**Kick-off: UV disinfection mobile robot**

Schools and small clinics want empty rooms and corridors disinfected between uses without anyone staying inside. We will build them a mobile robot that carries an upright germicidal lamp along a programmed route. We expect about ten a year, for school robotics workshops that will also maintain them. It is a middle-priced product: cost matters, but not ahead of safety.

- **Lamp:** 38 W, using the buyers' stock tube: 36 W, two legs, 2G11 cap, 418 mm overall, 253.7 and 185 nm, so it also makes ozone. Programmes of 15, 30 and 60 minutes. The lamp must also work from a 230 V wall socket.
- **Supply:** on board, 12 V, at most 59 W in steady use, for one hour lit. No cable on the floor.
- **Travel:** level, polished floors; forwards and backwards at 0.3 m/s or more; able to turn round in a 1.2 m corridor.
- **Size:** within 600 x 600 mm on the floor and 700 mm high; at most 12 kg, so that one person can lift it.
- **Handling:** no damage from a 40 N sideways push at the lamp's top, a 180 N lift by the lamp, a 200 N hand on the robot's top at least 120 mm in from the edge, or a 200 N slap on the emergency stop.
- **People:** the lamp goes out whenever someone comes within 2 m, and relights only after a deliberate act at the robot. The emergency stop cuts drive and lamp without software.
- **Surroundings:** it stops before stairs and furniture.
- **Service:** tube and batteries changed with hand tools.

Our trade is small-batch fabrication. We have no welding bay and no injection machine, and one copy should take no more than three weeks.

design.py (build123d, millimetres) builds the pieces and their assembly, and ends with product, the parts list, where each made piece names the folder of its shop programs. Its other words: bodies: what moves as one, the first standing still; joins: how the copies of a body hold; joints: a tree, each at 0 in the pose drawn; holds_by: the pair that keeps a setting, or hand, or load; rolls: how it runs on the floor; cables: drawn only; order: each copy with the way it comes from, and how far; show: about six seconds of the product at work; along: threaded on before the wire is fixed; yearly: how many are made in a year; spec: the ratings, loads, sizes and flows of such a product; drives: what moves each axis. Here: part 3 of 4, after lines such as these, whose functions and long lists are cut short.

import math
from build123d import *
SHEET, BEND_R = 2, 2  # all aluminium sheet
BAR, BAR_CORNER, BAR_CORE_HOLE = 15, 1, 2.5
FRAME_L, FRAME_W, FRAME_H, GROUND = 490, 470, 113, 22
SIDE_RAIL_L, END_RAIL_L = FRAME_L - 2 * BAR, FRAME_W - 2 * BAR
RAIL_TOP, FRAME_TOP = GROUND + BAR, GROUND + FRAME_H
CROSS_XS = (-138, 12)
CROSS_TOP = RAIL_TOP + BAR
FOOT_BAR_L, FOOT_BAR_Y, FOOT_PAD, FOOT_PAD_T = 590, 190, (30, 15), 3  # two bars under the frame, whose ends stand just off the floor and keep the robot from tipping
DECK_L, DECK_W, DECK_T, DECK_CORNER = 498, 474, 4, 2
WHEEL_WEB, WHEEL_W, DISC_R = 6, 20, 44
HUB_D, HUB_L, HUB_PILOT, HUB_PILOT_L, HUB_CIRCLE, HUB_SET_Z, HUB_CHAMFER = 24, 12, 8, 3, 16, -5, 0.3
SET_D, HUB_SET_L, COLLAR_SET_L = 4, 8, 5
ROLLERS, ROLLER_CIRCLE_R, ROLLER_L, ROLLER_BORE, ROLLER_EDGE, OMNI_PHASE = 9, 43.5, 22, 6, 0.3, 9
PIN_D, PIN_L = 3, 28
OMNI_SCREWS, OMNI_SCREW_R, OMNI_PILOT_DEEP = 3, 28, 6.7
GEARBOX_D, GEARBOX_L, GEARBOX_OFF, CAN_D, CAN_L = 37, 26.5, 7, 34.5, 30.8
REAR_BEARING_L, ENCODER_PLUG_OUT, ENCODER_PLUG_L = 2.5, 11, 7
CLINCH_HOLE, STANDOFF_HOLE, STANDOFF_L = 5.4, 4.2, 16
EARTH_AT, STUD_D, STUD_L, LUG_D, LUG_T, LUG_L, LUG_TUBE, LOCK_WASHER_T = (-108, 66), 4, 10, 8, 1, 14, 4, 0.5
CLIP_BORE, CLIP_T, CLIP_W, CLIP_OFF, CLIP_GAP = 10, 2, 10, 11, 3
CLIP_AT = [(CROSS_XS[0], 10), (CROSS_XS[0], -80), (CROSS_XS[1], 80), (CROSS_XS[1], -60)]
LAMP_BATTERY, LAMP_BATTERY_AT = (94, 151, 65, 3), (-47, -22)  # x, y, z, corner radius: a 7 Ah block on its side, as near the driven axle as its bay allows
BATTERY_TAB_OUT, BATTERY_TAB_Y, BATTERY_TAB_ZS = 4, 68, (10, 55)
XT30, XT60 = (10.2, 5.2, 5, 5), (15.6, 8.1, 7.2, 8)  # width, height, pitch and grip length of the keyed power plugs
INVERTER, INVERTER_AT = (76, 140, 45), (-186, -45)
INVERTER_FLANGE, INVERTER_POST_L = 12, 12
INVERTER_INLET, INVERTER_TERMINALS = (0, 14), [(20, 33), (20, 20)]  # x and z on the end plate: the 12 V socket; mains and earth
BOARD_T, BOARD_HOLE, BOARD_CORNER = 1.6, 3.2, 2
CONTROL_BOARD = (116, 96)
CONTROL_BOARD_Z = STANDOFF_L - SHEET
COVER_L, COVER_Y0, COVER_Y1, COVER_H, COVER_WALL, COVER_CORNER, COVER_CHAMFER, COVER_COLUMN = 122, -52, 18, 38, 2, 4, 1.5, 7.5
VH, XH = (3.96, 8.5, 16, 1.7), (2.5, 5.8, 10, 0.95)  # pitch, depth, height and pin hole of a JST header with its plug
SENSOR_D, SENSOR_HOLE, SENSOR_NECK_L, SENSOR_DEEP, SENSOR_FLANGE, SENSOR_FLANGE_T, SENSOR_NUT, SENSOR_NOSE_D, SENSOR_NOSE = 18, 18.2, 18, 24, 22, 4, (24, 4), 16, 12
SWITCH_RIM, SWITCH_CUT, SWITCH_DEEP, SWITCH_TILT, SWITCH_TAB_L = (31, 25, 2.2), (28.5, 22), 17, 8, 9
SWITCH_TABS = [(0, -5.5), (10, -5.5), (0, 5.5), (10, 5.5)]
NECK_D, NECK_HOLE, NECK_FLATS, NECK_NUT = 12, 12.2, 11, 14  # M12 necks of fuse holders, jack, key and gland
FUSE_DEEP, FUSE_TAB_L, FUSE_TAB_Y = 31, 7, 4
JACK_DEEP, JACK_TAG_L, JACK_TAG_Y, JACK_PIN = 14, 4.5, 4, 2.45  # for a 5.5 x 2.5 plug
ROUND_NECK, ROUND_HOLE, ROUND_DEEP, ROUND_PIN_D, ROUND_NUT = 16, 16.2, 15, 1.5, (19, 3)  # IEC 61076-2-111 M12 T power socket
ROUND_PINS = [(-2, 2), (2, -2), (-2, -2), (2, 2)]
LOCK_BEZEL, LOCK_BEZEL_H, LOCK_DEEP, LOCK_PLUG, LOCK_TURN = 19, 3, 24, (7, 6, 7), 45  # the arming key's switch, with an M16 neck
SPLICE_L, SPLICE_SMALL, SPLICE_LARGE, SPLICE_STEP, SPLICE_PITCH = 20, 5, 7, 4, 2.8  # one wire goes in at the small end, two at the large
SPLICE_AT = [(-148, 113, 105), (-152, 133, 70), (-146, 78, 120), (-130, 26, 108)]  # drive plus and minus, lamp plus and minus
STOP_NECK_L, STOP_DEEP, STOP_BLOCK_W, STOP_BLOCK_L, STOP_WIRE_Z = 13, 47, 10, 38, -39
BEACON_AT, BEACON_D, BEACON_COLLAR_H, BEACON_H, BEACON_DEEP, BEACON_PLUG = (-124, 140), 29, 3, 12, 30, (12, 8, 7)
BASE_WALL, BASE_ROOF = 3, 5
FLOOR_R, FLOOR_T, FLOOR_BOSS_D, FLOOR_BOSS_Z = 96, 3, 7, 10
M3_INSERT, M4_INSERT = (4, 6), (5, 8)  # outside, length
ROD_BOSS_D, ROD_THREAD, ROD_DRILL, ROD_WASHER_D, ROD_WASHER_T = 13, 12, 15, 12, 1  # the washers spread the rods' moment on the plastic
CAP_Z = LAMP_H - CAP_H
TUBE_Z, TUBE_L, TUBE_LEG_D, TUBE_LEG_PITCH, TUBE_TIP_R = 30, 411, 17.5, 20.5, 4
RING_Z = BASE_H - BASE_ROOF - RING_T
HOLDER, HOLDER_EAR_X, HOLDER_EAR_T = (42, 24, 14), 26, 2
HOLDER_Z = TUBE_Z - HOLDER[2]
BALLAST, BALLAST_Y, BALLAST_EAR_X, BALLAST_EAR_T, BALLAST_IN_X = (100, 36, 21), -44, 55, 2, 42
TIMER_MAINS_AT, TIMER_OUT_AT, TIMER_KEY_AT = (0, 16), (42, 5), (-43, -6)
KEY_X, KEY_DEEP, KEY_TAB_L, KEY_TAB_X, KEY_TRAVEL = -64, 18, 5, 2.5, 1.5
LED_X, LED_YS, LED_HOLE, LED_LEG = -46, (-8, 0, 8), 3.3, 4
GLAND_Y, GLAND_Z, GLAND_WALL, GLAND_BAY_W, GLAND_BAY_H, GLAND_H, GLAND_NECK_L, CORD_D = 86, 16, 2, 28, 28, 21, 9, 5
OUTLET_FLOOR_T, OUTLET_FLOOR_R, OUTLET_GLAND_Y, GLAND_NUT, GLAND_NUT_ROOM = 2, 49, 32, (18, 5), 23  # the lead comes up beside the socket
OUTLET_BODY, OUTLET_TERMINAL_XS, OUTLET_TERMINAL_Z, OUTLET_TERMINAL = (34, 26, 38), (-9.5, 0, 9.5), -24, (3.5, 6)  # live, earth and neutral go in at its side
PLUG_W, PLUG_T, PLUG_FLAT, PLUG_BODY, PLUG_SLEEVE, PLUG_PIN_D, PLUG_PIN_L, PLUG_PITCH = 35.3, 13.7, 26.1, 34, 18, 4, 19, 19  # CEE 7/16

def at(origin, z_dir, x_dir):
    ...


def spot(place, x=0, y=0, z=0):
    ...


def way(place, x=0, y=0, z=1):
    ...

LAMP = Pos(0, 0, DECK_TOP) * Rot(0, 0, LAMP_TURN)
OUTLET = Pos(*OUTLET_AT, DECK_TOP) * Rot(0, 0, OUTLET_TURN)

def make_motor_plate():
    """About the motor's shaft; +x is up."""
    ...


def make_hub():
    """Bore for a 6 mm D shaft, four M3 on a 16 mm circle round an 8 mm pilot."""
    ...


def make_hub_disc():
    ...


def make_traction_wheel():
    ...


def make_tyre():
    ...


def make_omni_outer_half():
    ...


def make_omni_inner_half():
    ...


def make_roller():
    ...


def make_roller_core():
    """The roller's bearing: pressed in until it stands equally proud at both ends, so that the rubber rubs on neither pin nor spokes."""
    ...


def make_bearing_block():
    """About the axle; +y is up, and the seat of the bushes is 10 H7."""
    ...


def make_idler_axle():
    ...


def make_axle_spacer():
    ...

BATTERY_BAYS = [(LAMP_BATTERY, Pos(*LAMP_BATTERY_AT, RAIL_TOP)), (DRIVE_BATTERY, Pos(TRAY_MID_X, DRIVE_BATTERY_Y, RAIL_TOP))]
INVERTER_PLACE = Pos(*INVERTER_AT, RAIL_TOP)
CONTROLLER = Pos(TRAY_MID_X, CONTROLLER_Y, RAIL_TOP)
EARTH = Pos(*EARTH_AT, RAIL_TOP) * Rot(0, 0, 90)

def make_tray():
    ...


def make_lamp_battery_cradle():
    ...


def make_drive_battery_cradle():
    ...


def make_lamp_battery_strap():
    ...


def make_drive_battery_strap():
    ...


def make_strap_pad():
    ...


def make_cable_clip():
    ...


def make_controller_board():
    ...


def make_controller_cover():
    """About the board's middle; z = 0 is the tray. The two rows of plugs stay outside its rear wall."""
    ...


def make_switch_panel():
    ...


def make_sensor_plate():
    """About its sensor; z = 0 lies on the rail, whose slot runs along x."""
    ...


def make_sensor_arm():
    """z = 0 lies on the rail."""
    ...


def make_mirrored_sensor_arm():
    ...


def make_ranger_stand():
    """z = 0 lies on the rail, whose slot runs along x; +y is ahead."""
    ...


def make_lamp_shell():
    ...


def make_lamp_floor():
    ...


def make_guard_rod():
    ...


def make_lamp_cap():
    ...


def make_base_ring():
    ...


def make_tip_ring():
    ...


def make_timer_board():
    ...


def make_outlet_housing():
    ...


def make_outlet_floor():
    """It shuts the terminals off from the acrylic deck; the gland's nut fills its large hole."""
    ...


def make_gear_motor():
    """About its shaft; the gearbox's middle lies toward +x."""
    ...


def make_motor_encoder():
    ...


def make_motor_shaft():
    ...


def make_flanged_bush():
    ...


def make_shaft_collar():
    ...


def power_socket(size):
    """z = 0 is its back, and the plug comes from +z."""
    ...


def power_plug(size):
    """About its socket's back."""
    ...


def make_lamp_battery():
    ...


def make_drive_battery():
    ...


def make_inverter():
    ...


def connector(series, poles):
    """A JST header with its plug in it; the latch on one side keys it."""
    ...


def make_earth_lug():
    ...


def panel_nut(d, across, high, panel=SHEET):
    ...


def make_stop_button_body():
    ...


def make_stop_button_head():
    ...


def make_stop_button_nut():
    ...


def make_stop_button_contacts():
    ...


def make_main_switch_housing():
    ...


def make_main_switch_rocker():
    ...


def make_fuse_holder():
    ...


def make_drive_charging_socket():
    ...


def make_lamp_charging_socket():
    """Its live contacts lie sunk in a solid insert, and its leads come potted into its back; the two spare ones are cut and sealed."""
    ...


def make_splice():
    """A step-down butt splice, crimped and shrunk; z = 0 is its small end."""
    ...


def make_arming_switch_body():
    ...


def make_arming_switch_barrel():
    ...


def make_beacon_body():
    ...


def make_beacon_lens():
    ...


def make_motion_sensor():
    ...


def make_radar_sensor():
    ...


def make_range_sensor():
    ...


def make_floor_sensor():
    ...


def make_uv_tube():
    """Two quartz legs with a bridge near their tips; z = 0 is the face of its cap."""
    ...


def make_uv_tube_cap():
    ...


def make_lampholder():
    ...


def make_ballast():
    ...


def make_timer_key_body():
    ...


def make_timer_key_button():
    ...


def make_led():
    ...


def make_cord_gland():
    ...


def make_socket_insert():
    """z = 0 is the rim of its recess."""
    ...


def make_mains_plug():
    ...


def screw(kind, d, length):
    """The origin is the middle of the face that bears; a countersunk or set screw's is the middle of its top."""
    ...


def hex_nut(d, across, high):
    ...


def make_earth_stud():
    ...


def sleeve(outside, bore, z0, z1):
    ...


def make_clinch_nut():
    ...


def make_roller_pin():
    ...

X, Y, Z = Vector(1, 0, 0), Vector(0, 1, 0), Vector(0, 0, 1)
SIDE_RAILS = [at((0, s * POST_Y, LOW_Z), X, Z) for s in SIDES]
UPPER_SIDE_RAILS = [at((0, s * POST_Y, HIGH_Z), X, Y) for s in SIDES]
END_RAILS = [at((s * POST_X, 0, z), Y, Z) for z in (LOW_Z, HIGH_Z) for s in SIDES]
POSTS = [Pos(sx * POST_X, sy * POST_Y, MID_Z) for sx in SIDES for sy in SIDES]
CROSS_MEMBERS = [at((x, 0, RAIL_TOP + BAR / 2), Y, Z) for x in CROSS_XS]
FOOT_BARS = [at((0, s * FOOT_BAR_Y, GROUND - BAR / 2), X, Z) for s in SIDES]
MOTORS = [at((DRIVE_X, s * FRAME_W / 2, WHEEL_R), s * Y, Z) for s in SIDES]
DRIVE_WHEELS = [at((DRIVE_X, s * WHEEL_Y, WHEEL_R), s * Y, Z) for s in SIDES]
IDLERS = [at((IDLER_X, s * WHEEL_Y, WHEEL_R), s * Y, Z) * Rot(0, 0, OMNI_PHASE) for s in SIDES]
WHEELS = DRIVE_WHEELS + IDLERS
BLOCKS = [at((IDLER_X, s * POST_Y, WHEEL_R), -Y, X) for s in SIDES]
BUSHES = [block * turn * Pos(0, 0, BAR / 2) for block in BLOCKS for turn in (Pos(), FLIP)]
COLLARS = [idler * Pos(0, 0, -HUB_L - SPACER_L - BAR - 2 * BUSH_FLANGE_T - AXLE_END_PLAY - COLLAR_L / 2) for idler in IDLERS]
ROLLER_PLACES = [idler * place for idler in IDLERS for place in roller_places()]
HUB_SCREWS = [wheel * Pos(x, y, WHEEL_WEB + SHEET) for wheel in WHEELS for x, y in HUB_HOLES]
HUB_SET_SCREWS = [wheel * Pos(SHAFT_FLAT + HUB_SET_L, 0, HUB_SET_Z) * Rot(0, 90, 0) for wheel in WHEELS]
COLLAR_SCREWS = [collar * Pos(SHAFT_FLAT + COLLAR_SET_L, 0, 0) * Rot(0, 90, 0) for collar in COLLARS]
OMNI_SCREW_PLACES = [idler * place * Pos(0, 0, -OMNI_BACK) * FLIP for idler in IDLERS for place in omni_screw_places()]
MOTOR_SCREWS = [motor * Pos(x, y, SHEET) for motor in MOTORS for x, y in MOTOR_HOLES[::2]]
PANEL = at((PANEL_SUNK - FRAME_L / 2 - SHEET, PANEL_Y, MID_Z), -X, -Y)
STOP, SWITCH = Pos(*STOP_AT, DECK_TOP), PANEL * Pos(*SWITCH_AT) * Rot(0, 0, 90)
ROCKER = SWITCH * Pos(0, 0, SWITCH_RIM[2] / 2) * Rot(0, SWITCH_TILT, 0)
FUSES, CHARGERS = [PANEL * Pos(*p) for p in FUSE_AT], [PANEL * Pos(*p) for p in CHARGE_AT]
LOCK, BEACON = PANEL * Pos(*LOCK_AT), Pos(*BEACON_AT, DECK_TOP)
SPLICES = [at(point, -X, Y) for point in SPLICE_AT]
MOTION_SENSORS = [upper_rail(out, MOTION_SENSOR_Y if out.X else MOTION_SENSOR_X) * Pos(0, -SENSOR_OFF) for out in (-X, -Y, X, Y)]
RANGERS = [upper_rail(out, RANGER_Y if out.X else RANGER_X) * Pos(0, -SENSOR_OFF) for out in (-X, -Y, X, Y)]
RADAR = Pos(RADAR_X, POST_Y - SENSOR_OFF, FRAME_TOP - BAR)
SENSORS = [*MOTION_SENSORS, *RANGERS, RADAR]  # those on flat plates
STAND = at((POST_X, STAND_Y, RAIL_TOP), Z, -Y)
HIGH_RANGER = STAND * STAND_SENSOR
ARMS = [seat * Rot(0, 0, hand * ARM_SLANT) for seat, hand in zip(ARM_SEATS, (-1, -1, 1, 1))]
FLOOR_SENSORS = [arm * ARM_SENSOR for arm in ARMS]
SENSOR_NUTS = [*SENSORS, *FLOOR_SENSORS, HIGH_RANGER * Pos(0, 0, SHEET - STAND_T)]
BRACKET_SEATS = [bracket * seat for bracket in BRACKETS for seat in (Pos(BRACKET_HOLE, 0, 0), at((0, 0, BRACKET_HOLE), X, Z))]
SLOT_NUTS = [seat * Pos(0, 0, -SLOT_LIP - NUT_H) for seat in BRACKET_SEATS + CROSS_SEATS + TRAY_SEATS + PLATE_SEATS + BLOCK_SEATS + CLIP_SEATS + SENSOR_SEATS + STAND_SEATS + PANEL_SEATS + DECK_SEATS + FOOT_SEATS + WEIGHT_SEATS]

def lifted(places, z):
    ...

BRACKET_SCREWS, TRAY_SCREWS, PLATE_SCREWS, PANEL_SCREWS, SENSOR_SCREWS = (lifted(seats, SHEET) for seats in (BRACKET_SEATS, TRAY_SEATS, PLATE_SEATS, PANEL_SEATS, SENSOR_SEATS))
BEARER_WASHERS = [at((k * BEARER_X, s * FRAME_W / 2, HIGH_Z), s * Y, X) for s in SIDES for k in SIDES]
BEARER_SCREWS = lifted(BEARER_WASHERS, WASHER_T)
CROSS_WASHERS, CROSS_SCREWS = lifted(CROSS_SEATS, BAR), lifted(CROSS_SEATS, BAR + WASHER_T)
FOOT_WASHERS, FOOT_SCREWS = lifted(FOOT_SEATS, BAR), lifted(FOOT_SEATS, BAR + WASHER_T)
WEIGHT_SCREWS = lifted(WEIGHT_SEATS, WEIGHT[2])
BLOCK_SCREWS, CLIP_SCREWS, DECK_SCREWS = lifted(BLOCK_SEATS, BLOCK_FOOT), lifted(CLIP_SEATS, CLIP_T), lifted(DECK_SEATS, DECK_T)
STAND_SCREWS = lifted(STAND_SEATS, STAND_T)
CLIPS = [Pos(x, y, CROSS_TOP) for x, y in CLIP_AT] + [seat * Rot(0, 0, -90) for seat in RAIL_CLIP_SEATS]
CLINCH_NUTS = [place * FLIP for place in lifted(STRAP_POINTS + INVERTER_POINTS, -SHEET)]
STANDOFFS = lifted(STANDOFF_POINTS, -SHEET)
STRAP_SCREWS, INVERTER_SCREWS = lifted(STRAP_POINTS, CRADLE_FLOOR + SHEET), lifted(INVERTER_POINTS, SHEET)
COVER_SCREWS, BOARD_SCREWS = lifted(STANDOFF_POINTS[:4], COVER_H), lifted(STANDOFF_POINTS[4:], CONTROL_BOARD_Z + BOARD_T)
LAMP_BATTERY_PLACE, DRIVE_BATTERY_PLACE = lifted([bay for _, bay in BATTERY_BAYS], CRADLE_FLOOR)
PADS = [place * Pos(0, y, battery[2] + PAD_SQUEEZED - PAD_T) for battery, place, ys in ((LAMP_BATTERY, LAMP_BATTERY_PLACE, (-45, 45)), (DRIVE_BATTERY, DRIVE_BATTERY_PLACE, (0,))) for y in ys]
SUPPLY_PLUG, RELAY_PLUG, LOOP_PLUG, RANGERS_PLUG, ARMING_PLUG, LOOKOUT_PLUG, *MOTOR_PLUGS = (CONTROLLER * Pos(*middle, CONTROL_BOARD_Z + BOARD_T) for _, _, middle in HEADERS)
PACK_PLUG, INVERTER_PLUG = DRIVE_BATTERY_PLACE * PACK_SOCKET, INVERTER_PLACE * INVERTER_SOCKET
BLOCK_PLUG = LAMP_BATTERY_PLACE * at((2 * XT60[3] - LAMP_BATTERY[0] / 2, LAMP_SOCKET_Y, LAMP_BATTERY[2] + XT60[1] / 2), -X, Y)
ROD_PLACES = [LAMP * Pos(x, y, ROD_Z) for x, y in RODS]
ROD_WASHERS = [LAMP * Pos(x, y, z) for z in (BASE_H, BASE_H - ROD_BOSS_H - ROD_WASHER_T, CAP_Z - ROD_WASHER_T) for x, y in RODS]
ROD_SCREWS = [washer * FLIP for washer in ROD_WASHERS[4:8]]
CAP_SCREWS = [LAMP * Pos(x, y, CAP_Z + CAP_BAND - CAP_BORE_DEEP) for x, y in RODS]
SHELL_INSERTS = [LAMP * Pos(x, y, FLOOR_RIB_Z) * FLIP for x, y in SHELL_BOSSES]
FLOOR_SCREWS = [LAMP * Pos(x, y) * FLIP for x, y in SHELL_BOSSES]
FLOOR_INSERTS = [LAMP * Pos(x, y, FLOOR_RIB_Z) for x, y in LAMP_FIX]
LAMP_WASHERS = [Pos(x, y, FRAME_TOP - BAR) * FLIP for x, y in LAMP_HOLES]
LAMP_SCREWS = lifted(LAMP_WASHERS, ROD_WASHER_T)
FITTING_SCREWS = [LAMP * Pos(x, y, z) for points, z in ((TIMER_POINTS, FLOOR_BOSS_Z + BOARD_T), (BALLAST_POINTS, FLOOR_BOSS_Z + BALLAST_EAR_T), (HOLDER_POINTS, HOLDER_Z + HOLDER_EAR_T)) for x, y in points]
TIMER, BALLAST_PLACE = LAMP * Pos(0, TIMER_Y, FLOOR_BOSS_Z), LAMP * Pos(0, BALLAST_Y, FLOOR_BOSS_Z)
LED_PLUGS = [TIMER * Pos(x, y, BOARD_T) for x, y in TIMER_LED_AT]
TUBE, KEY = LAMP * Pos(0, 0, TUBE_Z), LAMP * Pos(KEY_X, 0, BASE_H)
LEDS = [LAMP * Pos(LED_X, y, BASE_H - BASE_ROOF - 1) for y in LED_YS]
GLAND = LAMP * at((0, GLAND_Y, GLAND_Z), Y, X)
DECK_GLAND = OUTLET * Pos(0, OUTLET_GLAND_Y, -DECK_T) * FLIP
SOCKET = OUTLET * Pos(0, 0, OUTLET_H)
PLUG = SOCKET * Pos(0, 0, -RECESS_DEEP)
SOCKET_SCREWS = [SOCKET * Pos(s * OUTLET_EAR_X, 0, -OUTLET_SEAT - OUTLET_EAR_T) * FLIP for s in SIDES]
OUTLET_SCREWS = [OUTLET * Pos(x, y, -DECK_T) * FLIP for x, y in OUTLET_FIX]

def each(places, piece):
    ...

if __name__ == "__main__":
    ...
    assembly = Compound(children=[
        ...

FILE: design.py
        *each(MOTORS, make_motor_plate()),  # Motor plate
        *each(PLATE_SCREWS, screw("button", 3, 6)),  # Plate screw
        *each(MOTORS, make_gear_motor()),  # Gear motor
        *each(MOTORS, make_motor_encoder()),  # Motor encoder
        *each(MOTORS, make_motor_shaft()),  # Motor shaft
        *each(MOTOR_SCREWS, screw("button", 3, 5)),  # Motor screw
        *each(WHEELS, make_hub()),  # Hub
        *each(HUB_SET_SCREWS, screw("set", SET_D, HUB_SET_L)),  # Hub set screw
        *each(lifted(WHEELS, WHEEL_WEB), make_hub_disc()),  # Hub disc
        *each(HUB_SCREWS, screw("cap", 3, 16)),  # Hub screw
        *each(DRIVE_WHEELS, make_traction_wheel()),  # Traction wheel
        *each(DRIVE_WHEELS, make_tyre()),  # Tyre
        *each(BLOCKS, make_bearing_block()),  # Bearing block
        *each(BLOCK_SCREWS, screw("cap", 3, 8)),  # Block screw
        *each(BUSHES, make_flanged_bush()),  # Flanged bush
        *each(lifted(IDLERS, HUB_PILOT_L), make_idler_axle()),  # Idler axle
        *each(lifted(IDLERS, -HUB_L), make_axle_spacer()),  # Axle spacer
        *each(COLLARS, make_shaft_collar()),  # Shaft collar
        *each(COLLAR_SCREWS, screw("set", SET_D, COLLAR_SET_L)),  # Collar set screw
        *each(IDLERS, make_omni_outer_half()),  # Omni outer half
        *each(IDLERS, make_omni_inner_half()),  # Omni inner half
        *each(ROLLER_PLACES, make_roller()),  # Roller
        *each(ROLLER_PLACES, make_roller_core()),  # Roller core
        *each(lifted(ROLLER_PLACES, -PIN_L / 2), make_roller_pin()),  # Roller pin
        *each(OMNI_SCREW_PLACES, screw("tapping", 2.9, 13)),  # Omni screw
        Pos(0, 0, RAIL_TOP - SHEET) * make_tray(),  # Tray-1
        *each(TRAY_SCREWS, screw("button", 3, 6)),  # Tray screw
        *each(CLINCH_NUTS, make_clinch_nut()),  # Clinch nut
        *each(STANDOFFS, sleeve(STANDOFF_HOLE, 3, 0, STANDOFF_L)),  # Standoff
        EARTH * Pos(0, 0, -SHEET) * make_earth_stud(),  # Earth stud-1
        EARTH * sleeve(LUG_D, 4.3, 0, LOCK_WASHER_T),  # Toothed washer-1
        EARTH * Pos(0, 0, LOCK_WASHER_T) * make_earth_lug(),  # Earth lug-1
        EARTH * Pos(0, 0, LUG_T + LOCK_WASHER_T) * hex_nut(STUD_D, 7, 3.2),  # Earth nut-1
        BATTERY_BAYS[0][1] * make_lamp_battery_cradle(),  # Lamp battery cradle-1
        BATTERY_BAYS[1][1] * make_drive_battery_cradle(),  # Drive battery cradle-1
        LAMP_BATTERY_PLACE * make_lamp_battery(),  # Lead battery-1
        DRIVE_BATTERY_PLACE * make_drive_battery(),  # Drive battery-1
        BLOCK_PLUG * power_socket(XT60),  # Battery socket-1
        *each([BLOCK_PLUG, INVERTER_PLUG], power_plug(XT60)),  # Lamp rail plug
        PACK_PLUG * power_plug(XT30),  # Drive rail plug-1
        LAMP_BATTERY_PLACE * make_lamp_battery_strap(),  # Long strap-1
        DRIVE_BATTERY_PLACE * make_drive_battery_strap(),  # Short strap-1
        *each(PADS, make_strap_pad()),  # Strap pad
        *each(STRAP_SCREWS, screw("button", 4, 10)),  # Strap screw
        INVERTER_PLACE * make_inverter(),  # Inverter-1
        *each(INVERTER_SCREWS, screw("button", 4, 8)),  # Inverter screw
        CONTROLLER * Pos(0, 0, CONTROL_BOARD_Z) * make_controller_board(),  # Controller board-1
        SUPPLY_PLUG * connector(VH, 2),  # Supply connector-1
        RELAY_PLUG * connector(VH, 3),  # Relay connector-1
        LOOP_PLUG * connector(XH, 3),  # Sensor connector-1
        RANGERS_PLUG * connector(XH, 4),  # Ranger connector-1
        ARMING_PLUG * connector(XH, 5),  # Arming connector-1
        LOOKOUT_PLUG * connector(XH, 7),  # Lookout connector-1
        *each(MOTOR_PLUGS, connector(XH, 6)),  # Motor connector
        *each(BOARD_SCREWS, screw("button", 3, 6)),  # Board screw
        CONTROLLER * make_controller_cover(),  # Controller cover-1
        *each(COVER_SCREWS, screw("cap", 3, 30)),  # Cover screw
        *each(CLIPS, make_cable_clip()),  # Cable clip
        *each(CLIP_SCREWS, screw("button", 3, 6)),  # Clip screw
        PANEL * make_switch_panel(),  # Switch panel-1
        *each(PANEL_SCREWS, screw("button", 3, 6)),  # Panel screw
        STOP * make_stop_button_body(),  # Stop button body-1
        STOP * make_stop_button_head(),  # Stop button head-1
        STOP * Pos(0, 0, SHEET - DECK_T) * make_stop_button_nut(),  # Stop button nut-1
        STOP * make_stop_button_contacts(),  # Stop button contacts-1
        SWITCH * make_main_switch_housing(),  # Main switch housing-1
        ROCKER * make_main_switch_rocker(),  # Main switch rocker-1
        *each(FUSES, make_fuse_holder()),  # Fuse holder
        *each(FUSES, panel_nut(NECK_D, NECK_NUT, 4)),  # Fuse holder nut
        CHARGERS[0] * make_drive_charging_socket(),  # Drive charging socket-1
        CHARGERS[0] * panel_nut(NECK_D, NECK_NUT, 4.3),  # Charging socket nut-1
        CHARGERS[1] * make_lamp_charging_socket(),  # Lamp charging socket-1
        CHARGERS[1] * panel_nut(ROUND_NECK, *ROUND_NUT),  # Round socket nut-1
        *each(SPLICES, make_splice()),  # Splice
        LOCK * make_arming_switch_body(),  # Arming switch body-1
        LOCK * make_arming_switch_barrel(),  # Arming switch barrel-1
        LOCK * panel_nut(ROUND_NECK, *ROUND_NUT),  # Arming switch nut-1
        BEACON * make_beacon_body(),  # Beacon body-1
        BEACON * make_beacon_lens(),  # Beacon lens-1
        BEACON * Pos(0, 0, SHEET - DECK_T) * make_stop_button_nut(),  # Beacon nut-1
        *each(SENSORS, make_sensor_plate()),  # Sensor plate
        *each(SENSOR_SCREWS, screw("button", 3, 6)),  # Sensor plate screw
        *each(MOTION_SENSORS, make_motion_sensor()),  # Motion sensor
        RADAR * make_radar_sensor(),  # Radar sensor-1
        STAND * make_ranger_stand(),  # Ranger stand-1
        *each(STAND_SCREWS, screw("button", 3, 8)),  # Stand screw
        *each([*RANGERS, HIGH_RANGER], make_range_sensor()),  # Range sensor

        *each(ARMS[:2], make_mirrored_sensor_arm()),  # Mirrored sensor arm
        *each(ARMS[2:], make_sensor_arm()),  # Sensor arm
        *each(FLOOR_SENSORS, make_floor_sensor()),  # Floor sensor
        *each(SENSOR_NUTS, panel_nut(SENSOR_D, *SENSOR_NUT)),  # Sensor nut
        LAMP * make_lamp_floor(),  # Lamp floor-1
        LAMP * make_lamp_shell(),  # Lamp shell-1
        *each(SHELL_INSERTS, sleeve(M3_INSERT[0], 3, -M3_INSERT[1], 0)),  # Shell insert
        *each(FLOOR_INSERTS, sleeve(M4_INSERT[0], 4, -M4_INSERT[1], 0)),  # Floor insert
        *each(FLOOR_SCREWS, screw("countersunk", 3, 16)),  # Floor screw
        *each(LAMP_WASHERS, sleeve(ROD_WASHER_D, 4.3, 0, ROD_WASHER_T)),  # Base washer
        *each(LAMP_SCREWS, screw("button", 4, 30)),  # Base screw
        TIMER * make_timer_board(),  # Timer board-1
        *each(LED_PLUGS, connector(XH, 2)),  # Indicator connector
        BALLAST_PLACE * make_ballast(),  # Ballast-1
        LAMP * Pos(0, 0, HOLDER_Z) * make_lampholder(),  # Lampholder-1
        *each(FITTING_SCREWS, screw("tapping", 2.9, 9.5)),  # Fitting screw
        *each([GLAND, DECK_GLAND], make_cord_gland()),  # Cord gland
        *each([GLAND, DECK_GLAND * Pos(0, 0, GLAND_WALL - DECK_T)], panel_nut(NECK_D, *GLAND_NUT, GLAND_WALL)),  # Cord gland nut
        KEY * make_timer_key_body(),  # Timer key body-1
        KEY * make_timer_key_button(),  # Timer key button-1
        KEY * panel_nut(NECK_D, NECK_NUT, 3, BASE_ROOF),  # Timer key nut-1
        *each(LEDS, make_led()),  # Timer LED
        LAMP * Pos(0, 0, RING_Z) * make_base_ring(),  # Base ring-1
        *each(ROD_PLACES, make_guard_rod()),  # Guard rod
        *each(ROD_WASHERS, sleeve(ROD_WASHER_D, 4.3, 0, ROD_WASHER_T)),  # Rod washer
        *each(ROD_SCREWS, screw("cap", 4, 16)),  # Rod screw
        TUBE * make_uv_tube(),  # UV lamp tube-1
        TUBE * make_uv_tube_cap(),  # Tube base-1
        LAMP * Pos(0, 0, CAP_Z) * make_tip_ring(),  # Tip ring-1
        LAMP * Pos(0, 0, CAP_Z) * make_lamp_cap(),  # Lamp cap-1
        *each(CAP_SCREWS, screw("cap", 4, 16)),  # Cap screw
        OUTLET * make_outlet_housing(),  # Outlet housing-1
        OUTLET * make_outlet_floor(),  # Outlet floor-1
        SOCKET * make_socket_insert(),  # Socket insert-1
        *each(SOCKET_SCREWS, screw("tapping", 2.9, 9.5)),  # Socket screw
        *each(OUTLET_SCREWS, screw("tapping", 2.9, 13)),  # Outlet screw
        PLUG * make_mains_plug(),  # Mains plug-1
    ])


# ---------------------------------------------------------------- wiring
def cable(d, finish, *corners, radius=None):
    """A lead on the frame that is laid along the corners and bent round each."""
    corners = [Vector(c) for c in corners]
    legs = [b - a for a, b in zip(corners, corners[1:])]
    wants = [0] + [(radius or 4 * d) * math.tan(math.radians(a.get_angle(b)) / 2) for a, b in zip(legs, legs[1:])] + [0]
    shares = [min(1, leg.length / (a + b)) if a + b else 1 for leg, a, b in zip(legs, wants, wants[1:])]
    cuts = [0] + [want * min(a, b) for want, a, b in zip(wants[1:], shares, shares[1:])] + [0]
    through = []
    for start, leg, head, tail in zip(corners, legs, cuts, cuts[1:]):
        for run in (head, leg.length - tail):
            point = start + leg.normalized() * run
            if not through or (point - Vector(through[-1][1])).length > 0.5:
                through.append(["frame", [round(v, 2) for v in point], [round(v, 4) for v in leg.normalized()]])
    return {"d": d, "finish": finish, "through": through}


def lead(place, x, y, z, out):
    """A terminal of a unit, and the point to which its lead runs straight along the unit's z."""
    return spot(place, x, y, z), spot(place, x, y, z + out)


def into(*terminal):
    return reversed(lead(*terminal))


def lane(member, angle, d, *ys):
    """Points of a lead that lies at an angle round the bore of a cross member's clips."""
    turn, r = math.radians(angle), (CLIP_BORE - d) / 2 - 0.1
    return [(CROSS_XS[member] + CLIP_OFF + r * math.cos(turn), y, CROSS_TOP + CLIP_T + CLIP_BORE / 2 + r * math.sin(turn)) for y in ys]


def to_plug(plug, series, x=0, rise=20):
    """Over the top into a plug of the controller."""
    top = series[2]
    return spot(plug, x, 24, top + rise), spot(plug, x, 0, top + rise), spot(plug, x, 0, top)


def in_clips(angle, d, *clips):
    """A lead's points before and behind clips on the upper rails, at an angle round their bore."""
    turn, r = math.radians(angle), (CLIP_BORE - d) / 2 - 0.1
    return [spot(CLIPS[len(CLIP_AT) + k], CLIP_OFF + r * math.cos(turn), y, CLIP_T + CLIP_BORE / 2 + r * math.sin(turn)) for k in clips for y in (16, -16)]


def spliced(k, side, out):
    """A wire of a splice: side 0 is the one at its small end, -1 and 1 are the two at its large end."""
    return lead(SPLICES[k], side * SPLICE_PITCH / 2, 0, SPLICE_L, out) if side else lead(SPLICES[k], 0, 0, 0, -out)


def pole(plug, size, sign, out):
    """The plus or minus lead of a power plug."""
    return lead(plug, sign * size[2] / 2, 0, 3 * size[3], out)


def sensor_lead(sensor, x, out=14):
    return lead(sensor, x, 0, -SENSOR_DEEP, -out)


RED, BLACK, GREY = "red plastic", "black plastic", "grey plastic"
PLUS, MINUS = 1, -1
POWER_D, THIN_D, SIGNAL_D, MOTOR_D, MAINS_D, CORE_D = 2.6, 1.2, 3, 4.8, 6, 2.3  # 1.5 mm2 core, 0.14 mm2 core, light sheathed lead, 6 x 0.34 mm2, 3 x 0.75 mm2 and one core of it
FLOOR_LEAD_D = 4  # six light cores
LOOP_LANE, RANGER_LANE, FLOOR_LANE = (0, SIGNAL_D), (100, SIGNAL_D), (220, FLOOR_LEAD_D)
BEACON_END = BEACON * at((0, -BEACON_PLUG[1] / 2, -BEACON_DEEP - BEACON_PLUG[2] / 2), -Y, X)
BLOCK_TABS = [LAMP_BATTERY_PLACE * at((-LAMP_BATTERY[0] / 2 - BATTERY_TAB_OUT, BATTERY_TAB_Y, z), Y, X) for z in BATTERY_TAB_ZS]
INVERTER_POSTS = [INVERTER_PLACE * at((x, INVERTER[1] / 2 + INVERTER_POST_L, z), Y, X) for x, z in INVERTER_TERMINALS]
STOP_IN, STOP_OUT = (STOP * at((0, s * (STOP_BLOCK_L / 2 - 6), STOP_WIRE_Z), s * Y, X) for s in (-1, 1))
FUSE_END, SWITCH_END, JACK_END, ROUND_END = -FUSE_DEEP - FUSE_TAB_L, -SWITCH_DEEP - SWITCH_TAB_L, -JACK_DEEP - JACK_TAG_L, -ROUND_DEEP
ENCODER_END = GEARBOX_OFF + ENCODER_PLUG_OUT, 0, -GEARBOX_L - CAN_L - REAR_BEARING_L - ENCODER_PLUG_L
TERMINAL_Z, SHEATH_END = GLAND_Z - FLOOR_BOSS_Z, GLAND_NECK_L - DECK_T + 2

# Drive rail, 12 V, 1 A on the level and 6 A at stall: NiMH pack, XT30 plug, slow 5 A fuse, main switch pole 1, stop button contact 1, controller J1.
#   Right and left motor, 2.9 A each at the drivers' limit: U2 and U3 through J2 and J3; their encoders share these six-core leads.
#   Four motion sensors and the radar, 0.09 A, on J5 behind F1. Four floor sensors, 0.08 A, on J6, and arming key and beacon, 0.02 A, on J8, both behind F2.
# Logic rail, 5 V, 0.35 A: regulator U1 on the controller; it feeds the processor, gyro, radios, encoders, and on J7 the five rangers.
# Lamp rail, 12 V, 3.7 A: lead battery, XT60 plug, slow 5 A fuse, main switch pole 2, stop button contact 2, J4 with current sensor U4 and relay K1, XT60 plug, inverter.
#   Each charging socket lies behind its battery's fuse and ahead of the main switch.
# Mains rail, 230 V, 0.2 A, floating: inverter, outlet, plug, cord, timer board with its fuse and relay, ballast, tube. The controller works the timer with its remote's codes.
#   The inverter's case is bonded to the stud on a bare spot of the tray, and the lead's third core joins it to the outlet's earth contacts; the lamp is double insulated.
# The stop button opens both 12 V rails, so motors and lamp stop without software. The motors have no brakes: the robot is for level floors.
# Arming: K1's coil is fed by the self-holding relay K2, which only a fresh turn of the key lifts. A person, a fault in the sensors' lead, the stop button
#   or a loss of supply drops it, and the lamp stays out until the key is turned again. The beacon flashes and sounds as long as K2 is up.
#   The operator searches the room, turns the key, leaves with it, and starts the run by radio; 30 s of warning, with the sensors watching, come before the strike.
# The lamp burns only while the robot stands, for one of the timer's programmes; the timer comes up dark and waits for its code. An armed robot travels in legs of 1 m at most.
#   For each leg one changeover contact cuts off K1's coil and mutes the person sensors, 5 s at most by the board's own timer; after it the robot stands and watches for 2.5 s.
#   Their lead ends in a 10k resistor: a bridged lead drops K2 at once, muted or not, and the processor reads the same level as a second channel.
# After a run, and after a trip, the processor keeps the beacon going for 2 h and tells the handset to keep the room shut, while the ozone clears.
# The robot halts 0.6 m short of whatever a ranger finds in its way, turns slowly and only where the side and rear rangers find room, and brakes when a floor sensor loses the floor.
# Both 12 V rails, their charging leads and the lead to key and beacon are one loom, made with the panel on the bench; it ends in seven keyed plugs and the stop button's
#   clip-on contact block. Every tab, tag and cup takes one wire: the charging leads branch off in four crimped splices.
# Leads end on tabs in insulated push-on receptacles or under shrink sleeve, which aren't drawn
CABLES = [
    # drive rail
    cable(POWER_D, RED, *pole(PACK_PLUG, XT30, PLUS, 11), (-150, 100, 84), *into(FUSES[0], 0, -FUSE_TAB_Y, FUSE_END, -24)),
    cable(POWER_D, RED, *lead(FUSES[0], 0, FUSE_TAB_Y, FUSE_END, -49), *reversed(spliced(0, 0, 12))),
    cable(POWER_D, RED, spliced(0, 1, 0)[0], spot(SWITCH, *SWITCH_TABS[1], SWITCH_END)),
    cable(POWER_D, RED, *lead(SWITCH, *SWITCH_TABS[0], SWITCH_END, -34), *into(STOP_IN, STOP_BLOCK_W / 2, 0, 0, 26)),
    cable(POWER_D, RED, *lead(STOP_OUT, STOP_BLOCK_W / 2, 0, 0, 16), (-142, 212, 92), (-146, 170, 60), (-150, 104, 58), *lane(0, 144, POWER_D, 55, -100), *to_plug(SUPPLY_PLUG, VH, -VH[0] / 2)),
    cable(POWER_D, BLACK, pole(PACK_PLUG, XT30, MINUS, 0)[0], SPLICE_AT[1]),
    cable(POWER_D, BLACK, *spliced(1, -1, 10), (-182, 108, 68), (-150, 90, 66), *lane(0, 72, POWER_D, 60, -100), *to_plug(SUPPLY_PLUG, VH, VH[0] / 2)),
    # lamp rail; the pigtail's red lead is too short to reach the minus tab
    cable(POWER_D, RED, *lead(BLOCK_TABS[1], 0, 0, 0, 20), (-68, 66, 108), *into(BLOCK_PLUG, XT60[2] / 2, 0, 0, -10)),
    cable(POWER_D, BLACK, *lead(BLOCK_TABS[0], 0, 0, 0, 24), (-66, 72, 70), (-62, 72, 108), *into(BLOCK_PLUG, -XT60[2] / 2, 0, 0, -16)),
    cable(POWER_D, RED, *pole(BLOCK_PLUG, XT60, PLUS, 20), *into(FUSES[1], 0, -FUSE_TAB_Y, FUSE_END, -30)),
    cable(POWER_D, RED, *lead(FUSES[1], 0, FUSE_TAB_Y, FUSE_END, -51), *reversed(spliced(2, 0, 12))),
    cable(POWER_D, RED, *spliced(2, 1, 11), (-180, 102, 122), (-170, 122, 120), *into(SWITCH, *SWITCH_TABS[3], SWITCH_END, -24)),
    cable(POWER_D, RED, *lead(SWITCH, *SWITCH_TABS[2], SWITCH_END, -24), *into(STOP_IN, -STOP_BLOCK_W / 2, 0, 0, 26)),
    cable(POWER_D, RED, *lead(STOP_OUT, -STOP_BLOCK_W / 2, 0, 0, 17), (-147, 216, 84), (-142, 169, 59), (-146, 104, 55.5), *lane(0, 288, POWER_D, 55, -102), *to_plug(RELAY_PLUG, VH, -VH[0], 10)),
    cable(POWER_D, RED, *pole(INVERTER_PLUG, XT60, PLUS, 12), (-160, 62, 47), (-149, 58, 56), *lane(0, 216, POWER_D, 38, -100), *to_plug(RELAY_PLUG, VH, VH[0], 16)),
    cable(POWER_D, BLACK, pole(BLOCK_PLUG, XT60, MINUS, 0)[0], SPLICE_AT[3]),
    cable(POWER_D, BLACK, *spliced(3, -1, 20), (-186, 48, 88), (-190, 62, 76), *reversed(pole(INVERTER_PLUG, XT60, MINUS, 13))),
    # charging: 0.75 mm2 on the jack's tags, and the round socket's own leads
    cable(CORE_D, RED, *lead(CHARGERS[0], 0, 0, JACK_END, -22), *reversed(spliced(0, -1, 10))),
    cable(CORE_D, BLACK, *lead(CHARGERS[0], 0, -JACK_TAG_Y, JACK_END, -14), (-190, 116, 70), *reversed(spliced(1, 1, 16))),
    cable(POWER_D, RED, *lead(CHARGERS[1], *ROUND_PINS[0], ROUND_END, -18), (-190, 77, 92), *reversed(spliced(2, -1, 20))),
    cable(POWER_D, BLACK, *lead(CHARGERS[1], *ROUND_PINS[1], ROUND_END, -30), (-176, 56, 86), *reversed(spliced(3, 1, 14))),
    # beacon and arming key
    cable(SIGNAL_D, BLACK, *lead(ARMING_PLUG, 0, 0, XH[2], 16), (-100, -115, 67), (-114, -108, 52), *lane(0, 0, SIGNAL_D, -96, 50), (-116, 79, 86), *into(BEACON_END, 3, 0, 0, 22)),
    cable(SIGNAL_D, BLACK, *lead(BEACON_END, -3, 0, 0, 12), (-146, 122, 84), *into(LOCK, 0, 0, -LOCK_DEEP - LOCK_PLUG[2], -26)),
    # the person sensors' loop: rear, right, front, left, and the radar with the end-of-line resistor
    cable(SIGNAL_D, BLACK, *sensor_lead(MOTION_SENSORS[0], -3, 50), (-110, -90, 92), *to_plug(LOOP_PLUG, XH, 0, 26)),
    cable(SIGNAL_D, BLACK, *sensor_lead(MOTION_SENSORS[0], 3, 15), *in_clips(*LOOP_LANE, 0), (-180, -170, 104), *in_clips(*LOOP_LANE, 1), (-20, -182, 110),
          *reversed(sensor_lead(MOTION_SENSORS[1], -3, 15))),
    cable(SIGNAL_D, BLACK, *sensor_lead(MOTION_SENSORS[1], 3, 15), (106, -186, 114), *in_clips(*LOOP_LANE, 2), (180, -170, 104), *in_clips(*LOOP_LANE, 3),
          *reversed(sensor_lead(MOTION_SENSORS[2], -3, 15))),
    cable(SIGNAL_D, BLACK, *sensor_lead(MOTION_SENSORS[2], 3, 15), (196, -10, 114), *in_clips(*LOOP_LANE, 4), (180, 170, 104), *in_clips(*LOOP_LANE, 5), (106, 186, 114),
          *reversed(sensor_lead(MOTION_SENSORS[3], -3, 15))),
    cable(SIGNAL_D, BLACK, *sensor_lead(MOTION_SENSORS[3], 3, 15), (-20, 192, 84), *reversed(sensor_lead(RADAR, 0, 15))),
    # the rangers' bus: rear, right, high, front, left
    cable(SIGNAL_D, BLACK, *lead(RANGERS_PLUG, 0, 0, XH[2], 36), (-108, -104, 102), *reversed(sensor_lead(RANGERS[0], -3, 50))),
    cable(SIGNAL_D, BLACK, *sensor_lead(RANGERS[0], 3, 15), (-196, -52, 114), *in_clips(*RANGER_LANE, 0), (-176, -164, 110), *in_clips(*RANGER_LANE, 1), (10, -176, 112),
          *reversed(sensor_lead(RANGERS[1], -3, 17))),
    cable(SIGNAL_D, BLACK, *sensor_lead(RANGERS[1], 3, 15), (176, -164, 110), *in_clips(*RANGER_LANE, 3), (196, -96, 50), *reversed(sensor_lead(HIGH_RANGER, 3, 15))),
    cable(SIGNAL_D, BLACK, *sensor_lead(HIGH_RANGER, -3, 15), (192, -34, 48), *reversed(sensor_lead(RANGERS[2], -3, 15))),
    cable(SIGNAL_D, BLACK, *sensor_lead(RANGERS[2], 3, 15), *in_clips(*RANGER_LANE, 4), (176, 164, 110), *reversed(sensor_lead(RANGERS[3], 0, 15))),
    # the floor sensors' lead: rear right, front right, front left, rear left
    cable(FLOOR_LEAD_D, BLACK, *lead(LOOKOUT_PLUG, 0, 0, XH[2], 28), (-120, -143, 109), *reversed(sensor_lead(FLOOR_SENSORS[0], -3, 14))),
    cable(FLOOR_LEAD_D, BLACK, *sensor_lead(FLOOR_SENSORS[0], 3, 14), (-172, -196, 124), *in_clips(*FLOOR_LANE, 1), (-66, -210, 117), (20, -206, 121), (84, -206, 116), (106, -206, 122),
          *in_clips(*FLOOR_LANE, 2), (172, -196, 124), *reversed(sensor_lead(FLOOR_SENSORS[2], -3, 14))),
    cable(FLOOR_LEAD_D, BLACK, *sensor_lead(FLOOR_SENSORS[2], 3, 15), *in_clips(*FLOOR_LANE, 3), (218, -70, 121), (218, 10, 121), *in_clips(*FLOOR_LANE, 4),
          *reversed(sensor_lead(FLOOR_SENSORS[1], -3, 15))),
    cable(FLOOR_LEAD_D, BLACK, *sensor_lead(FLOOR_SENSORS[1], 3, 14), (172, 196, 124), *in_clips(*FLOOR_LANE, 5), (106, 206, 122), (84, 204, 116), (20, 186, 116), (-62, 186, 114),
          *in_clips(*FLOOR_LANE, 6), (-144, 166, 124), (-176, 164, 126), *reversed(sensor_lead(FLOOR_SENSORS[3], 3, 16))),
    # motors
    cable(MOTOR_D, BLACK, *lead(MOTORS[0], *ENCODER_END, -50), (75, -26, 62), *lane(1, 0, MOTOR_D, -26, -105), (8, -128, 84), *into(MOTOR_PLUGS[0], 0, 0, XH[2], 28)),
    cable(MOTOR_D, BLACK, *lead(MOTORS[1], *ENCODER_END, -30), *lane(1, 180, MOTOR_D, 125, -100), (-10, -118, 84), *into(MOTOR_PLUGS[1], 0, 0, XH[2], 26)),
    # mains to the outlet, gripped by the gland in the deck, its three cores to the socket's terminals, and earth
    cable(MAINS_D, "white plastic", *lead(INVERTER_POSTS[0], 0, 0, 0, 48), (-18, 88, 91), spot(DECK_GLAND, 0, 0, 44), spot(OUTLET, 0, OUTLET_GLAND_Y, SHEATH_END)),
    *[cable(CORE_D, finish, spot(OUTLET, x / 6, OUTLET_GLAND_Y, SHEATH_END), spot(SOCKET, x / 6, OUTLET_GLAND_Y, OUTLET_TERMINAL_Z), spot(SOCKET, x, OUTLET_GLAND_Y - 12, OUTLET_TERMINAL_Z),
            spot(SOCKET, x, OUTLET_BODY[1] / 2 - OUTLET_TERMINAL[1], OUTLET_TERMINAL_Z)) for x, finish in zip(OUTLET_TERMINAL_XS, ("brown plastic", "green and yellow plastic", "blue plastic"))],
    cable(POWER_D, "green and yellow plastic", *lead(INVERTER_POSTS[1], 0, 0, 0, 20), (-150, 68, 70), (-128, 86, 71), (EARTH_AT[0], 97, 64), spot(EARTH, LUG_L + 15, 0, LUG_TUBE / 2 + LOCK_WASHER_T), spot(EARTH, LUG_L, 0, LUG_TUBE / 2 + LOCK_WASHER_T)),
    # the lamp's cord, in loose loops on the deck
    cable(CORD_D, BLACK, spot(TIMER, TIMER_MAINS_AT[0], TIMER_MAINS_AT[1] + 4, TERMINAL_Z), spot(GLAND, 0, 0, GLAND_H + 26),
          (-165, 105, 143), (-168, 35, 149), (-152, -42, 153), (-110, -48, 142), (-110, 35, 142), (-72, 88, 174), (0, 112, 173), (62, 142, 171), (88, 122, 148),
          (86, 72, 142), (128, 84, 142), (108, 132, 147), (50, 108, 146), (-22, 112, 150), (-26, 104, 188), (28, 122, 193), (70, 166, 182), (104, 198, 143),
          (86, 240, 143), (68, 212, 205), (36, 187, 238), *into(PLUG, 0, 0, PLUG_BODY + PLUG_SLEEVE, 21), radius=40),
    # inside the lamp's base: timer to ballast, ballast to each filament, key and indicator lamps to the timer with slack to lift the shell
    cable(3.5, "white plastic", spot(TIMER, TIMER_OUT_AT[0] + 4, TIMER_OUT_AT[1], TERMINAL_Z), spot(TIMER, 58, TIMER_OUT_AT[1], TERMINAL_Z), spot(LAMP, 58, 10, 17),
          spot(LAMP, BALLAST_IN_X, -10, 20), spot(LAMP, BALLAST_IN_X, BALLAST_Y + BALLAST[1] / 2, 20)),
    *[cable(SIGNAL_D, "white plastic", spot(LAMP, x, BALLAST_Y + BALLAST[1] / 2, 22), spot(LAMP, x, -HOLDER[1] / 2, 22)) for x in (-TUBE_LEG_PITCH / 2, TUBE_LEG_PITCH / 2)],
    *[cable(THIN_D, finish, spot(KEY, x, 0, 2 - KEY_DEEP - KEY_TAB_L), spot(KEY, x, -12, 2 - KEY_DEEP - KEY_TAB_L), spot(LAMP, x / 2 - 52, -21, 16), spot(LAMP, x / 2 - 42, -18, 7.5), spot(LAMP, x / 2 - 54, 14, 8), spot(LAMP, x / 2 - 54, 34, 27),
            *into(TIMER, TIMER_KEY_AT[0], TIMER_KEY_AT[1] + x / 2, BOARD_T + 6, 10)) for x, finish in ((-KEY_TAB_X, RED), (KEY_TAB_X, BLACK))],
    *[cable(THIN_D, finish, *lead(led, x, 0, -LED_LEG, -21), spot(LAMP, x - 36 + 1.5 * k, LED_YS[k] - 8, 9), spot(LAMP, x - 40 + 6 * k, 12, 12), spot(plug, x - 4 * k, -11, XH[2] + 4.5), *into(plug, x, 0, XH[2], 4.5))
      for k, (led, plug) in enumerate(zip(LEDS, LED_PLUGS)) for x, finish in ((-XH[0] / 2, BLACK), (XH[0] / 2, RED))],
]


# ---------------------------------------------------------------- order of assembly
BRACKET_FEET = range(1, len(BRACKET_SEATS), 2)  # numbers of the screws and nuts that hold a bracket to its rail


def names(piece, first, last):
    return [f"{piece}-{k}" for k in range(first, last + 1)]


def put(copies, come_from=None, travel=30):
    step = {"put": [copies] if isinstance(copies, str) else copies}
    return step | {"from": list(come_from), "travel": travel} if come_from else step


def group(name, *steps):
    return {"group": name, "steps": list(steps)}


def fit(piece, places, travel, first=1, last=None, axis=(0, 0, 1)):
    """Steps that bring copies in along their own axis; those that come the same way share a step."""
    steps = {}
    for k, place in list(enumerate(places, 1))[first - 1:last]:
        steps.setdefault(tuple(way(place, *axis)), []).append(f"{piece}-{k}")
    return [put(copies, come_from, travel) for come_from, copies in steps.items()]


def loaded_bar(piece, places, k, length, come_from=Z):
    """A bar has the nuts slid into its slots, and a rail its two brackets screwed on, before it goes into the frame."""
    bar, name = places[k - 1], f"{piece}-{k}"
    local = [(bar.inverse() * nut).position for nut in SLOT_NUTS]
    nuts = [n for n, p in enumerate(local, 1) if max(abs(p.X), abs(p.Y)) < BAR / 2 and abs(p.Z) < length / 2]
    steps = [put(name), put([f"Slot nut-{n}" for n in nuts], way(bar), length + 5)]
    feet = [n for n in nuts if n in BRACKET_FEET]
    if feet:
        out = way(BRACKET_SCREWS[feet[0] - 1])
        steps += [put([f"Corner bracket-{(n + 1) // 2}" for n in feet], out, 15), put([f"Bracket screw-{n}" for n in feet], out, 30)]
    return [group(f"{name} with nuts", *steps), put(f"@{name} with nuts", come_from, 130)]


def post_screws(first, last):
    """The screws that draw brackets to the posts."""
    return [step for k in range(first, last + 1) for step in fit("Bracket screw", BRACKET_SCREWS, 30, 2 * k, 2 * k)]


def held_sensor(k, holder, sensor):
    """A sensor is screwed into its plate, arm or stand on the bench."""
    place = SENSOR_NUTS[k - 1]
    return group(f"sensor {k}", put(holder), put(sensor, way(place)), put(f"Sensor nut-{k}", way(place, 0, 0, -1)))


def sensor_on_rail(k, holder, sensor):
    return [held_sensor(k, holder, sensor), put(f"@sensor {k}", way(SENSOR_SCREWS[2 * k - 1]), 20), *fit("Sensor plate screw", SENSOR_SCREWS, 8, 2 * k - 1, 2 * k)]


def wheel_on_hub(k, wheel):
    out = way(WHEELS[k - 1])
    return [put(f"Hub-{k}", out), *fit("Hub set screw", HUB_SET_SCREWS, 12, k, k), put(wheel, out), put(f"Hub disc-{k}", out), *fit("Hub screw", HUB_SCREWS, 20, 4 * k - 3, 4 * k)]


def drive_side(k):
    out = way(MOTORS[k - 1])
    return [group(f"drive {k}", put([f"Gear motor-{k}", f"Motor encoder-{k}", f"Motor shaft-{k}"]), put(f"Motor plate-{k}", out), *fit("Motor screw", MOTOR_SCREWS, 8, 3 * k - 2, 3 * k)),
            put(f"@drive {k}", out, 90), *fit("Plate screw", PLATE_SCREWS, 8, 2 * k - 1, 2 * k),
            group(f"traction wheel {k}", put(f"Traction wheel-{k}"), put(f"Tyre-{k}", out)), *wheel_on_hub(k, f"@traction wheel {k}")]


def idler_side(k):
    out, inward, first = way(IDLERS[k - 1]), way(IDLERS[k - 1], 0, 0, -1), ROLLERS * (k - 1) + 1
    rollers = range(first, first + ROLLERS)
    return [group(f"bearing {k}", put(f"Bearing block-{k}"), *fit("Flanged bush", BUSHES, 8, 2 * k - 1, 2 * k)),
            put(f"@bearing {k}", Z), *fit("Block screw", BLOCK_SCREWS, 10, 2 * k - 1, 2 * k),
            put(f"Idler axle-{k}", out, 55), put(f"Shaft collar-{k}", inward, 12), *fit("Collar set screw", COLLAR_SCREWS, 8, k, k), put(f"Axle spacer-{k}", out),
            *[group(f"roller {n}", put(f"Roller-{n}"), put(f"Roller core-{n}", way(ROLLER_PLACES[n - 1])), put(f"Roller pin-{n}", way(ROLLER_PLACES[n - 1]))) for n in rollers],
            group(f"omni wheel {k}", put(f"Omni outer half-{k}"), *[put(f"@roller {n}", inward, 20) for n in rollers], put(f"Omni inner half-{k}", inward, 20),
                  *fit("Omni screw", OMNI_SCREW_PLACES, 15, OMNI_SCREWS * (k - 1) + 1, OMNI_SCREWS * k)),
            *wheel_on_hub(k + 2, f"@omni wheel {k}")]


CONNECTORS = ["Supply connector-1", "Relay connector-1", "Sensor connector-1", "Ranger connector-1", "Arming connector-1", "Lookout connector-1", "Motor connector-1", "Motor connector-2"]
LABELS = [*names("Long label", 1, 2), *names("Wide label", 1, 2), "Small label-1"]
# Set screws and all screws of hubs, motors, bearing blocks and frame go in with medium thread locker, which is no join here
# The screws of deck and lamp go in dry, since the locker cracks acrylic and ABS. Each slot nut is pushed to its place against a rule, and its leaf keeps it there.
# For service: twelve screws, the inverter's mains plug, the beacon's plug and the stop button's clip-on contact block free the deck with bearers, lamp and outlet;
# four screws, seven plugs and that block free the switch panel with its loom; four screws free the cap over the tube, and four each wheel.
ORDER = [
    *loaded_bar("Side rail", SIDE_RAILS, 1, SIDE_RAIL_L, None),
    *[step for piece, places, k, length in (("Post", POSTS, 1, FRAME_H), ("Post", POSTS, 3, FRAME_H), ("End rail", END_RAILS, 1, END_RAIL_L), ("End rail", END_RAILS, 2, END_RAIL_L),
                                            ("Post", POSTS, 2, FRAME_H), ("Post", POSTS, 4, FRAME_H), ("Side rail", SIDE_RAILS, 2, SIDE_RAIL_L)) for step in loaded_bar(piece, places, k, length)],
    *post_screws(1, 8),
    *[step for k in (1, 2) for step in loaded_bar("Cross member", CROSS_MEMBERS, k, FRAME_W)],
    *fit("Cross member washer", CROSS_WASHERS, 5), *fit("Cross member screw", CROSS_SCREWS, 22),
    group("tray", put("Tray-1"), *fit("Clinch nut", CLINCH_NUTS, 5), put([*names("Standoff", 1, 6), "Earth stud-1"], -Z, 20), put("Toothed washer-1", Z, 10), put("Earth lug-1", Z, 10), put("Earth nut-1", Z, 10)),
    put("@tray", -Z), *fit("Tray screw", TRAY_SCREWS, 8),
    *[step for k in (1, 2) for step in loaded_bar("Foot bar", FOOT_BARS, k, FOOT_BAR_L, -Z)],
    *fit("Foot washer", FOOT_WASHERS, 5), *fit("Foot screw", FOOT_SCREWS, 22), put(names("Foot pad", 1, 4), -Z, 10),
    put("Front weight-1", Z, 110), *fit("Weight screw", WEIGHT_SCREWS, 14),
    *drive_side(1), *drive_side(2), *idler_side(1), *idler_side(2),
    held_sensor(len(SENSOR_NUTS), "Ranger stand-1", "Range sensor-5"), put(f"@sensor {len(SENSOR_NUTS)}", Z), *fit("Stand screw", STAND_SCREWS, 10),
    *[step for k in (1, 2) for step in loaded_bar("Upper side rail", UPPER_SIDE_RAILS, k, SIDE_RAIL_L) + loaded_bar("End rail", END_RAILS, k + 2, END_RAIL_L)],
    *post_screws(9, 16),
    *fit("Cable clip", CLIPS, 20), *fit("Clip screw", CLIP_SCREWS, 8),
    group("controller", put("Controller board-1"), put(CONNECTORS, Z, 10)),

    put("@controller", Z, 110), *fit("Board screw", BOARD_SCREWS, 8), {"put": ["Controller cover-1"], "path": [[0, 0, COVER_H], [0, -CONTROL_BOARD[1], 0]]}, *fit("Cover screw", COVER_SCREWS, 38),
    put("Inverter-1", Z, 110), *fit("Inverter screw", INVERTER_SCREWS, 10),
    *[step for k, sensor in enumerate([*names("Motion sensor", 1, 4), *names("Range sensor", 1, 4), "Radar sensor-1"], 1) for step in sensor_on_rail(k, f"Sensor plate-{k}", sensor)],
    *[step for k, arm in enumerate([*names("Mirrored sensor arm", 1, 2), *names("Sensor arm", 1, 2)], 1) for step in sensor_on_rail(len(SENSORS) + k, arm, f"Floor sensor-{k}")],
    group("lead battery", put("Lead battery-1"), put("Battery socket-1", Z, 10)),
    put(["Lamp battery cradle-1", "Drive battery cradle-1"], Z, 110), put("@lead battery", Z, 110), put("Drive battery-1", Z, 110),
    group("long strap", put("Long strap-1"), put(names("Strap pad", 1, 2), -Z, 80)), put("@long strap", Z, 110),
    group("short strap", put("Short strap-1"), put("Strap pad-3", -Z, 60)), put("@short strap", Z, 110), *fit("Strap screw", STRAP_SCREWS, 12),
    group("panel", put("Switch panel-1"), put(["Main switch housing-1", "Main switch rocker-1"], -X),
          put([*names("Fuse holder", 1, 2), "Drive charging socket-1", "Lamp charging socket-1"], -X, 45), put(["Arming switch body-1", "Arming switch barrel-1"], -X, 45),
          put([*names("Fuse holder nut", 1, 2), "Charging socket nut-1", "Round socket nut-1", "Arming switch nut-1"], X, 45)),
    put("@panel", -X, 100), *fit("Panel screw", PANEL_SCREWS, 8), put(names("Splice", 1, len(SPLICES)), Z, 70),
    put("Lamp rail plug-2", Y, 12), put(["Lamp rail plug-1", "Drive rail plug-1"], -X, 12),
    group("lamp shell", put("Lamp shell-1"), *fit("Shell insert", SHELL_INSERTS, 10), put("Base ring-1", -Z, 45), put(names("Timer LED", 1, 3), -Z, 45),
          put(["Timer key body-1", "Timer key button-1"], Z), put("Timer key nut-1", -Z, 45), put(names("Rod washer", 1, 4), Z, 10),
          *fit("Guard rod", ROD_PLACES, 10), put(names("Rod washer", 5, 8), -Z, 45), *fit("Rod screw", ROD_SCREWS, 18)),
    group("lamp cap", put("Lamp cap-1"), put("Tip ring-1", -Z, 10)),
    group("timer", put("Timer board-1"), put(names("Indicator connector", 1, 3), Z, 10)),
    group("lamp", put("Lamp floor-1"), *fit("Floor insert", FLOOR_INSERTS, 12), put("Cord gland-1", way(GLAND), 20), put("Cord gland nut-1", way(GLAND, 0, 0, -1), 10),
          put("@timer", Z), put(["Ballast-1", "Lampholder-1"], Z), *fit("Fitting screw", FITTING_SCREWS, 12),
          put("@lamp shell", Z, 45), *fit("Floor screw", FLOOR_SCREWS, 18), put(["UV lamp tube-1", "Tube base-1"], Z, 420),
          put(names("Rod washer", 9, 12), Z, 15), put("@lamp cap", Z, 15), *fit("Cap screw", CAP_SCREWS, 22)),
    group("outlet", put("Outlet housing-1"), put("Socket insert-1", -Z, 45), *fit("Socket screw", SOCKET_SCREWS, 12)),
    group("deck", put("Deck-1"), put("Cord gland-2", -Z, 15), put("Cord gland nut-2", Z, 10),
          put(["Stop button body-1", "Stop button head-1"], Z), put("Stop button nut-1", -Z), put("Stop button contacts-1", -Z),
          put(["Beacon body-1", "Beacon lens-1"], Z, 45), put("Beacon nut-1", -Z, 45),
          put(names("Deck bearer", 1, 2), -Z), put("@lamp", Z), *fit("Base washer", LAMP_WASHERS, 5), *fit("Base screw", LAMP_SCREWS, 32),
          put("Outlet floor-1", Z, 10), put("@outlet", Z), *fit("Outlet screw", OUTLET_SCREWS, 15)),
    put("@deck", Z, 60), *fit("Bearer washer", BEARER_WASHERS, 5), *fit("Bearer screw", BEARER_SCREWS, 28), *fit("Deck screw", DECK_SCREWS, 10),
    put("Mains plug-1", Z, 40), put(LABELS, Z, 10), put(["Small placard-1", "Large placard-1"], X, 10),
]


# ---------------------------------------------------------------- product
def made(folder, material, finish, **more):
    return {"folder": folder, "material": material, "finish": finish, **more}


def unit(name, material, finish, grams, *threads):
    return {"bought": name, "material": material, "finish": finish, "grams": grams} | ({"threads": list(threads)} if threads else {})


def thread(male, d, pitch, start, end):
    return {"male": male, "d": d, "pitch": pitch, "from": list(start), "to": list(end)}


def neck(d, pitch, length):
    return thread(True, d, pitch, (0, 0, 0), (0, 0, -length))


def neck_nut(d, pitch, high, panel=SHEET):
    return thread(False, d, pitch, (0, 0, -panel), (0, 0, -panel - high))


def on_wheel(k):
    return [f"Hub-{k}", f"Hub set screw-{k}", f"Hub disc-{k}", *names("Hub screw", 4 * k - 3, 4 * k)]


def hinge(name, on, place, axis):
    return {"name": name, "type": "hinge", "on": on, "moves": name, "at": list(place.position), "axis": list(axis)}


PROFILE, SHEET_ALLOY = "aluminium 6063-T6", "aluminium 5052-H32"
MOTOR = "gear motor 37 mm, 12 V, 131:1, 83 rpm, 1 N m, stall 4.4 N m 7 A, encoder"
STOP_BUTTON = "emergency stop button 22 mm, 40 mm head, twist release, 2 NC"
MAIN_SWITCH = "two-pole snap-in battery rocker switch, 16 A at 12 V DC, for a 28.5 x 22 window"
FUSE_HOLDER = "panel fuse holder M12 with 5 x 20 fuse 5 A, slow"
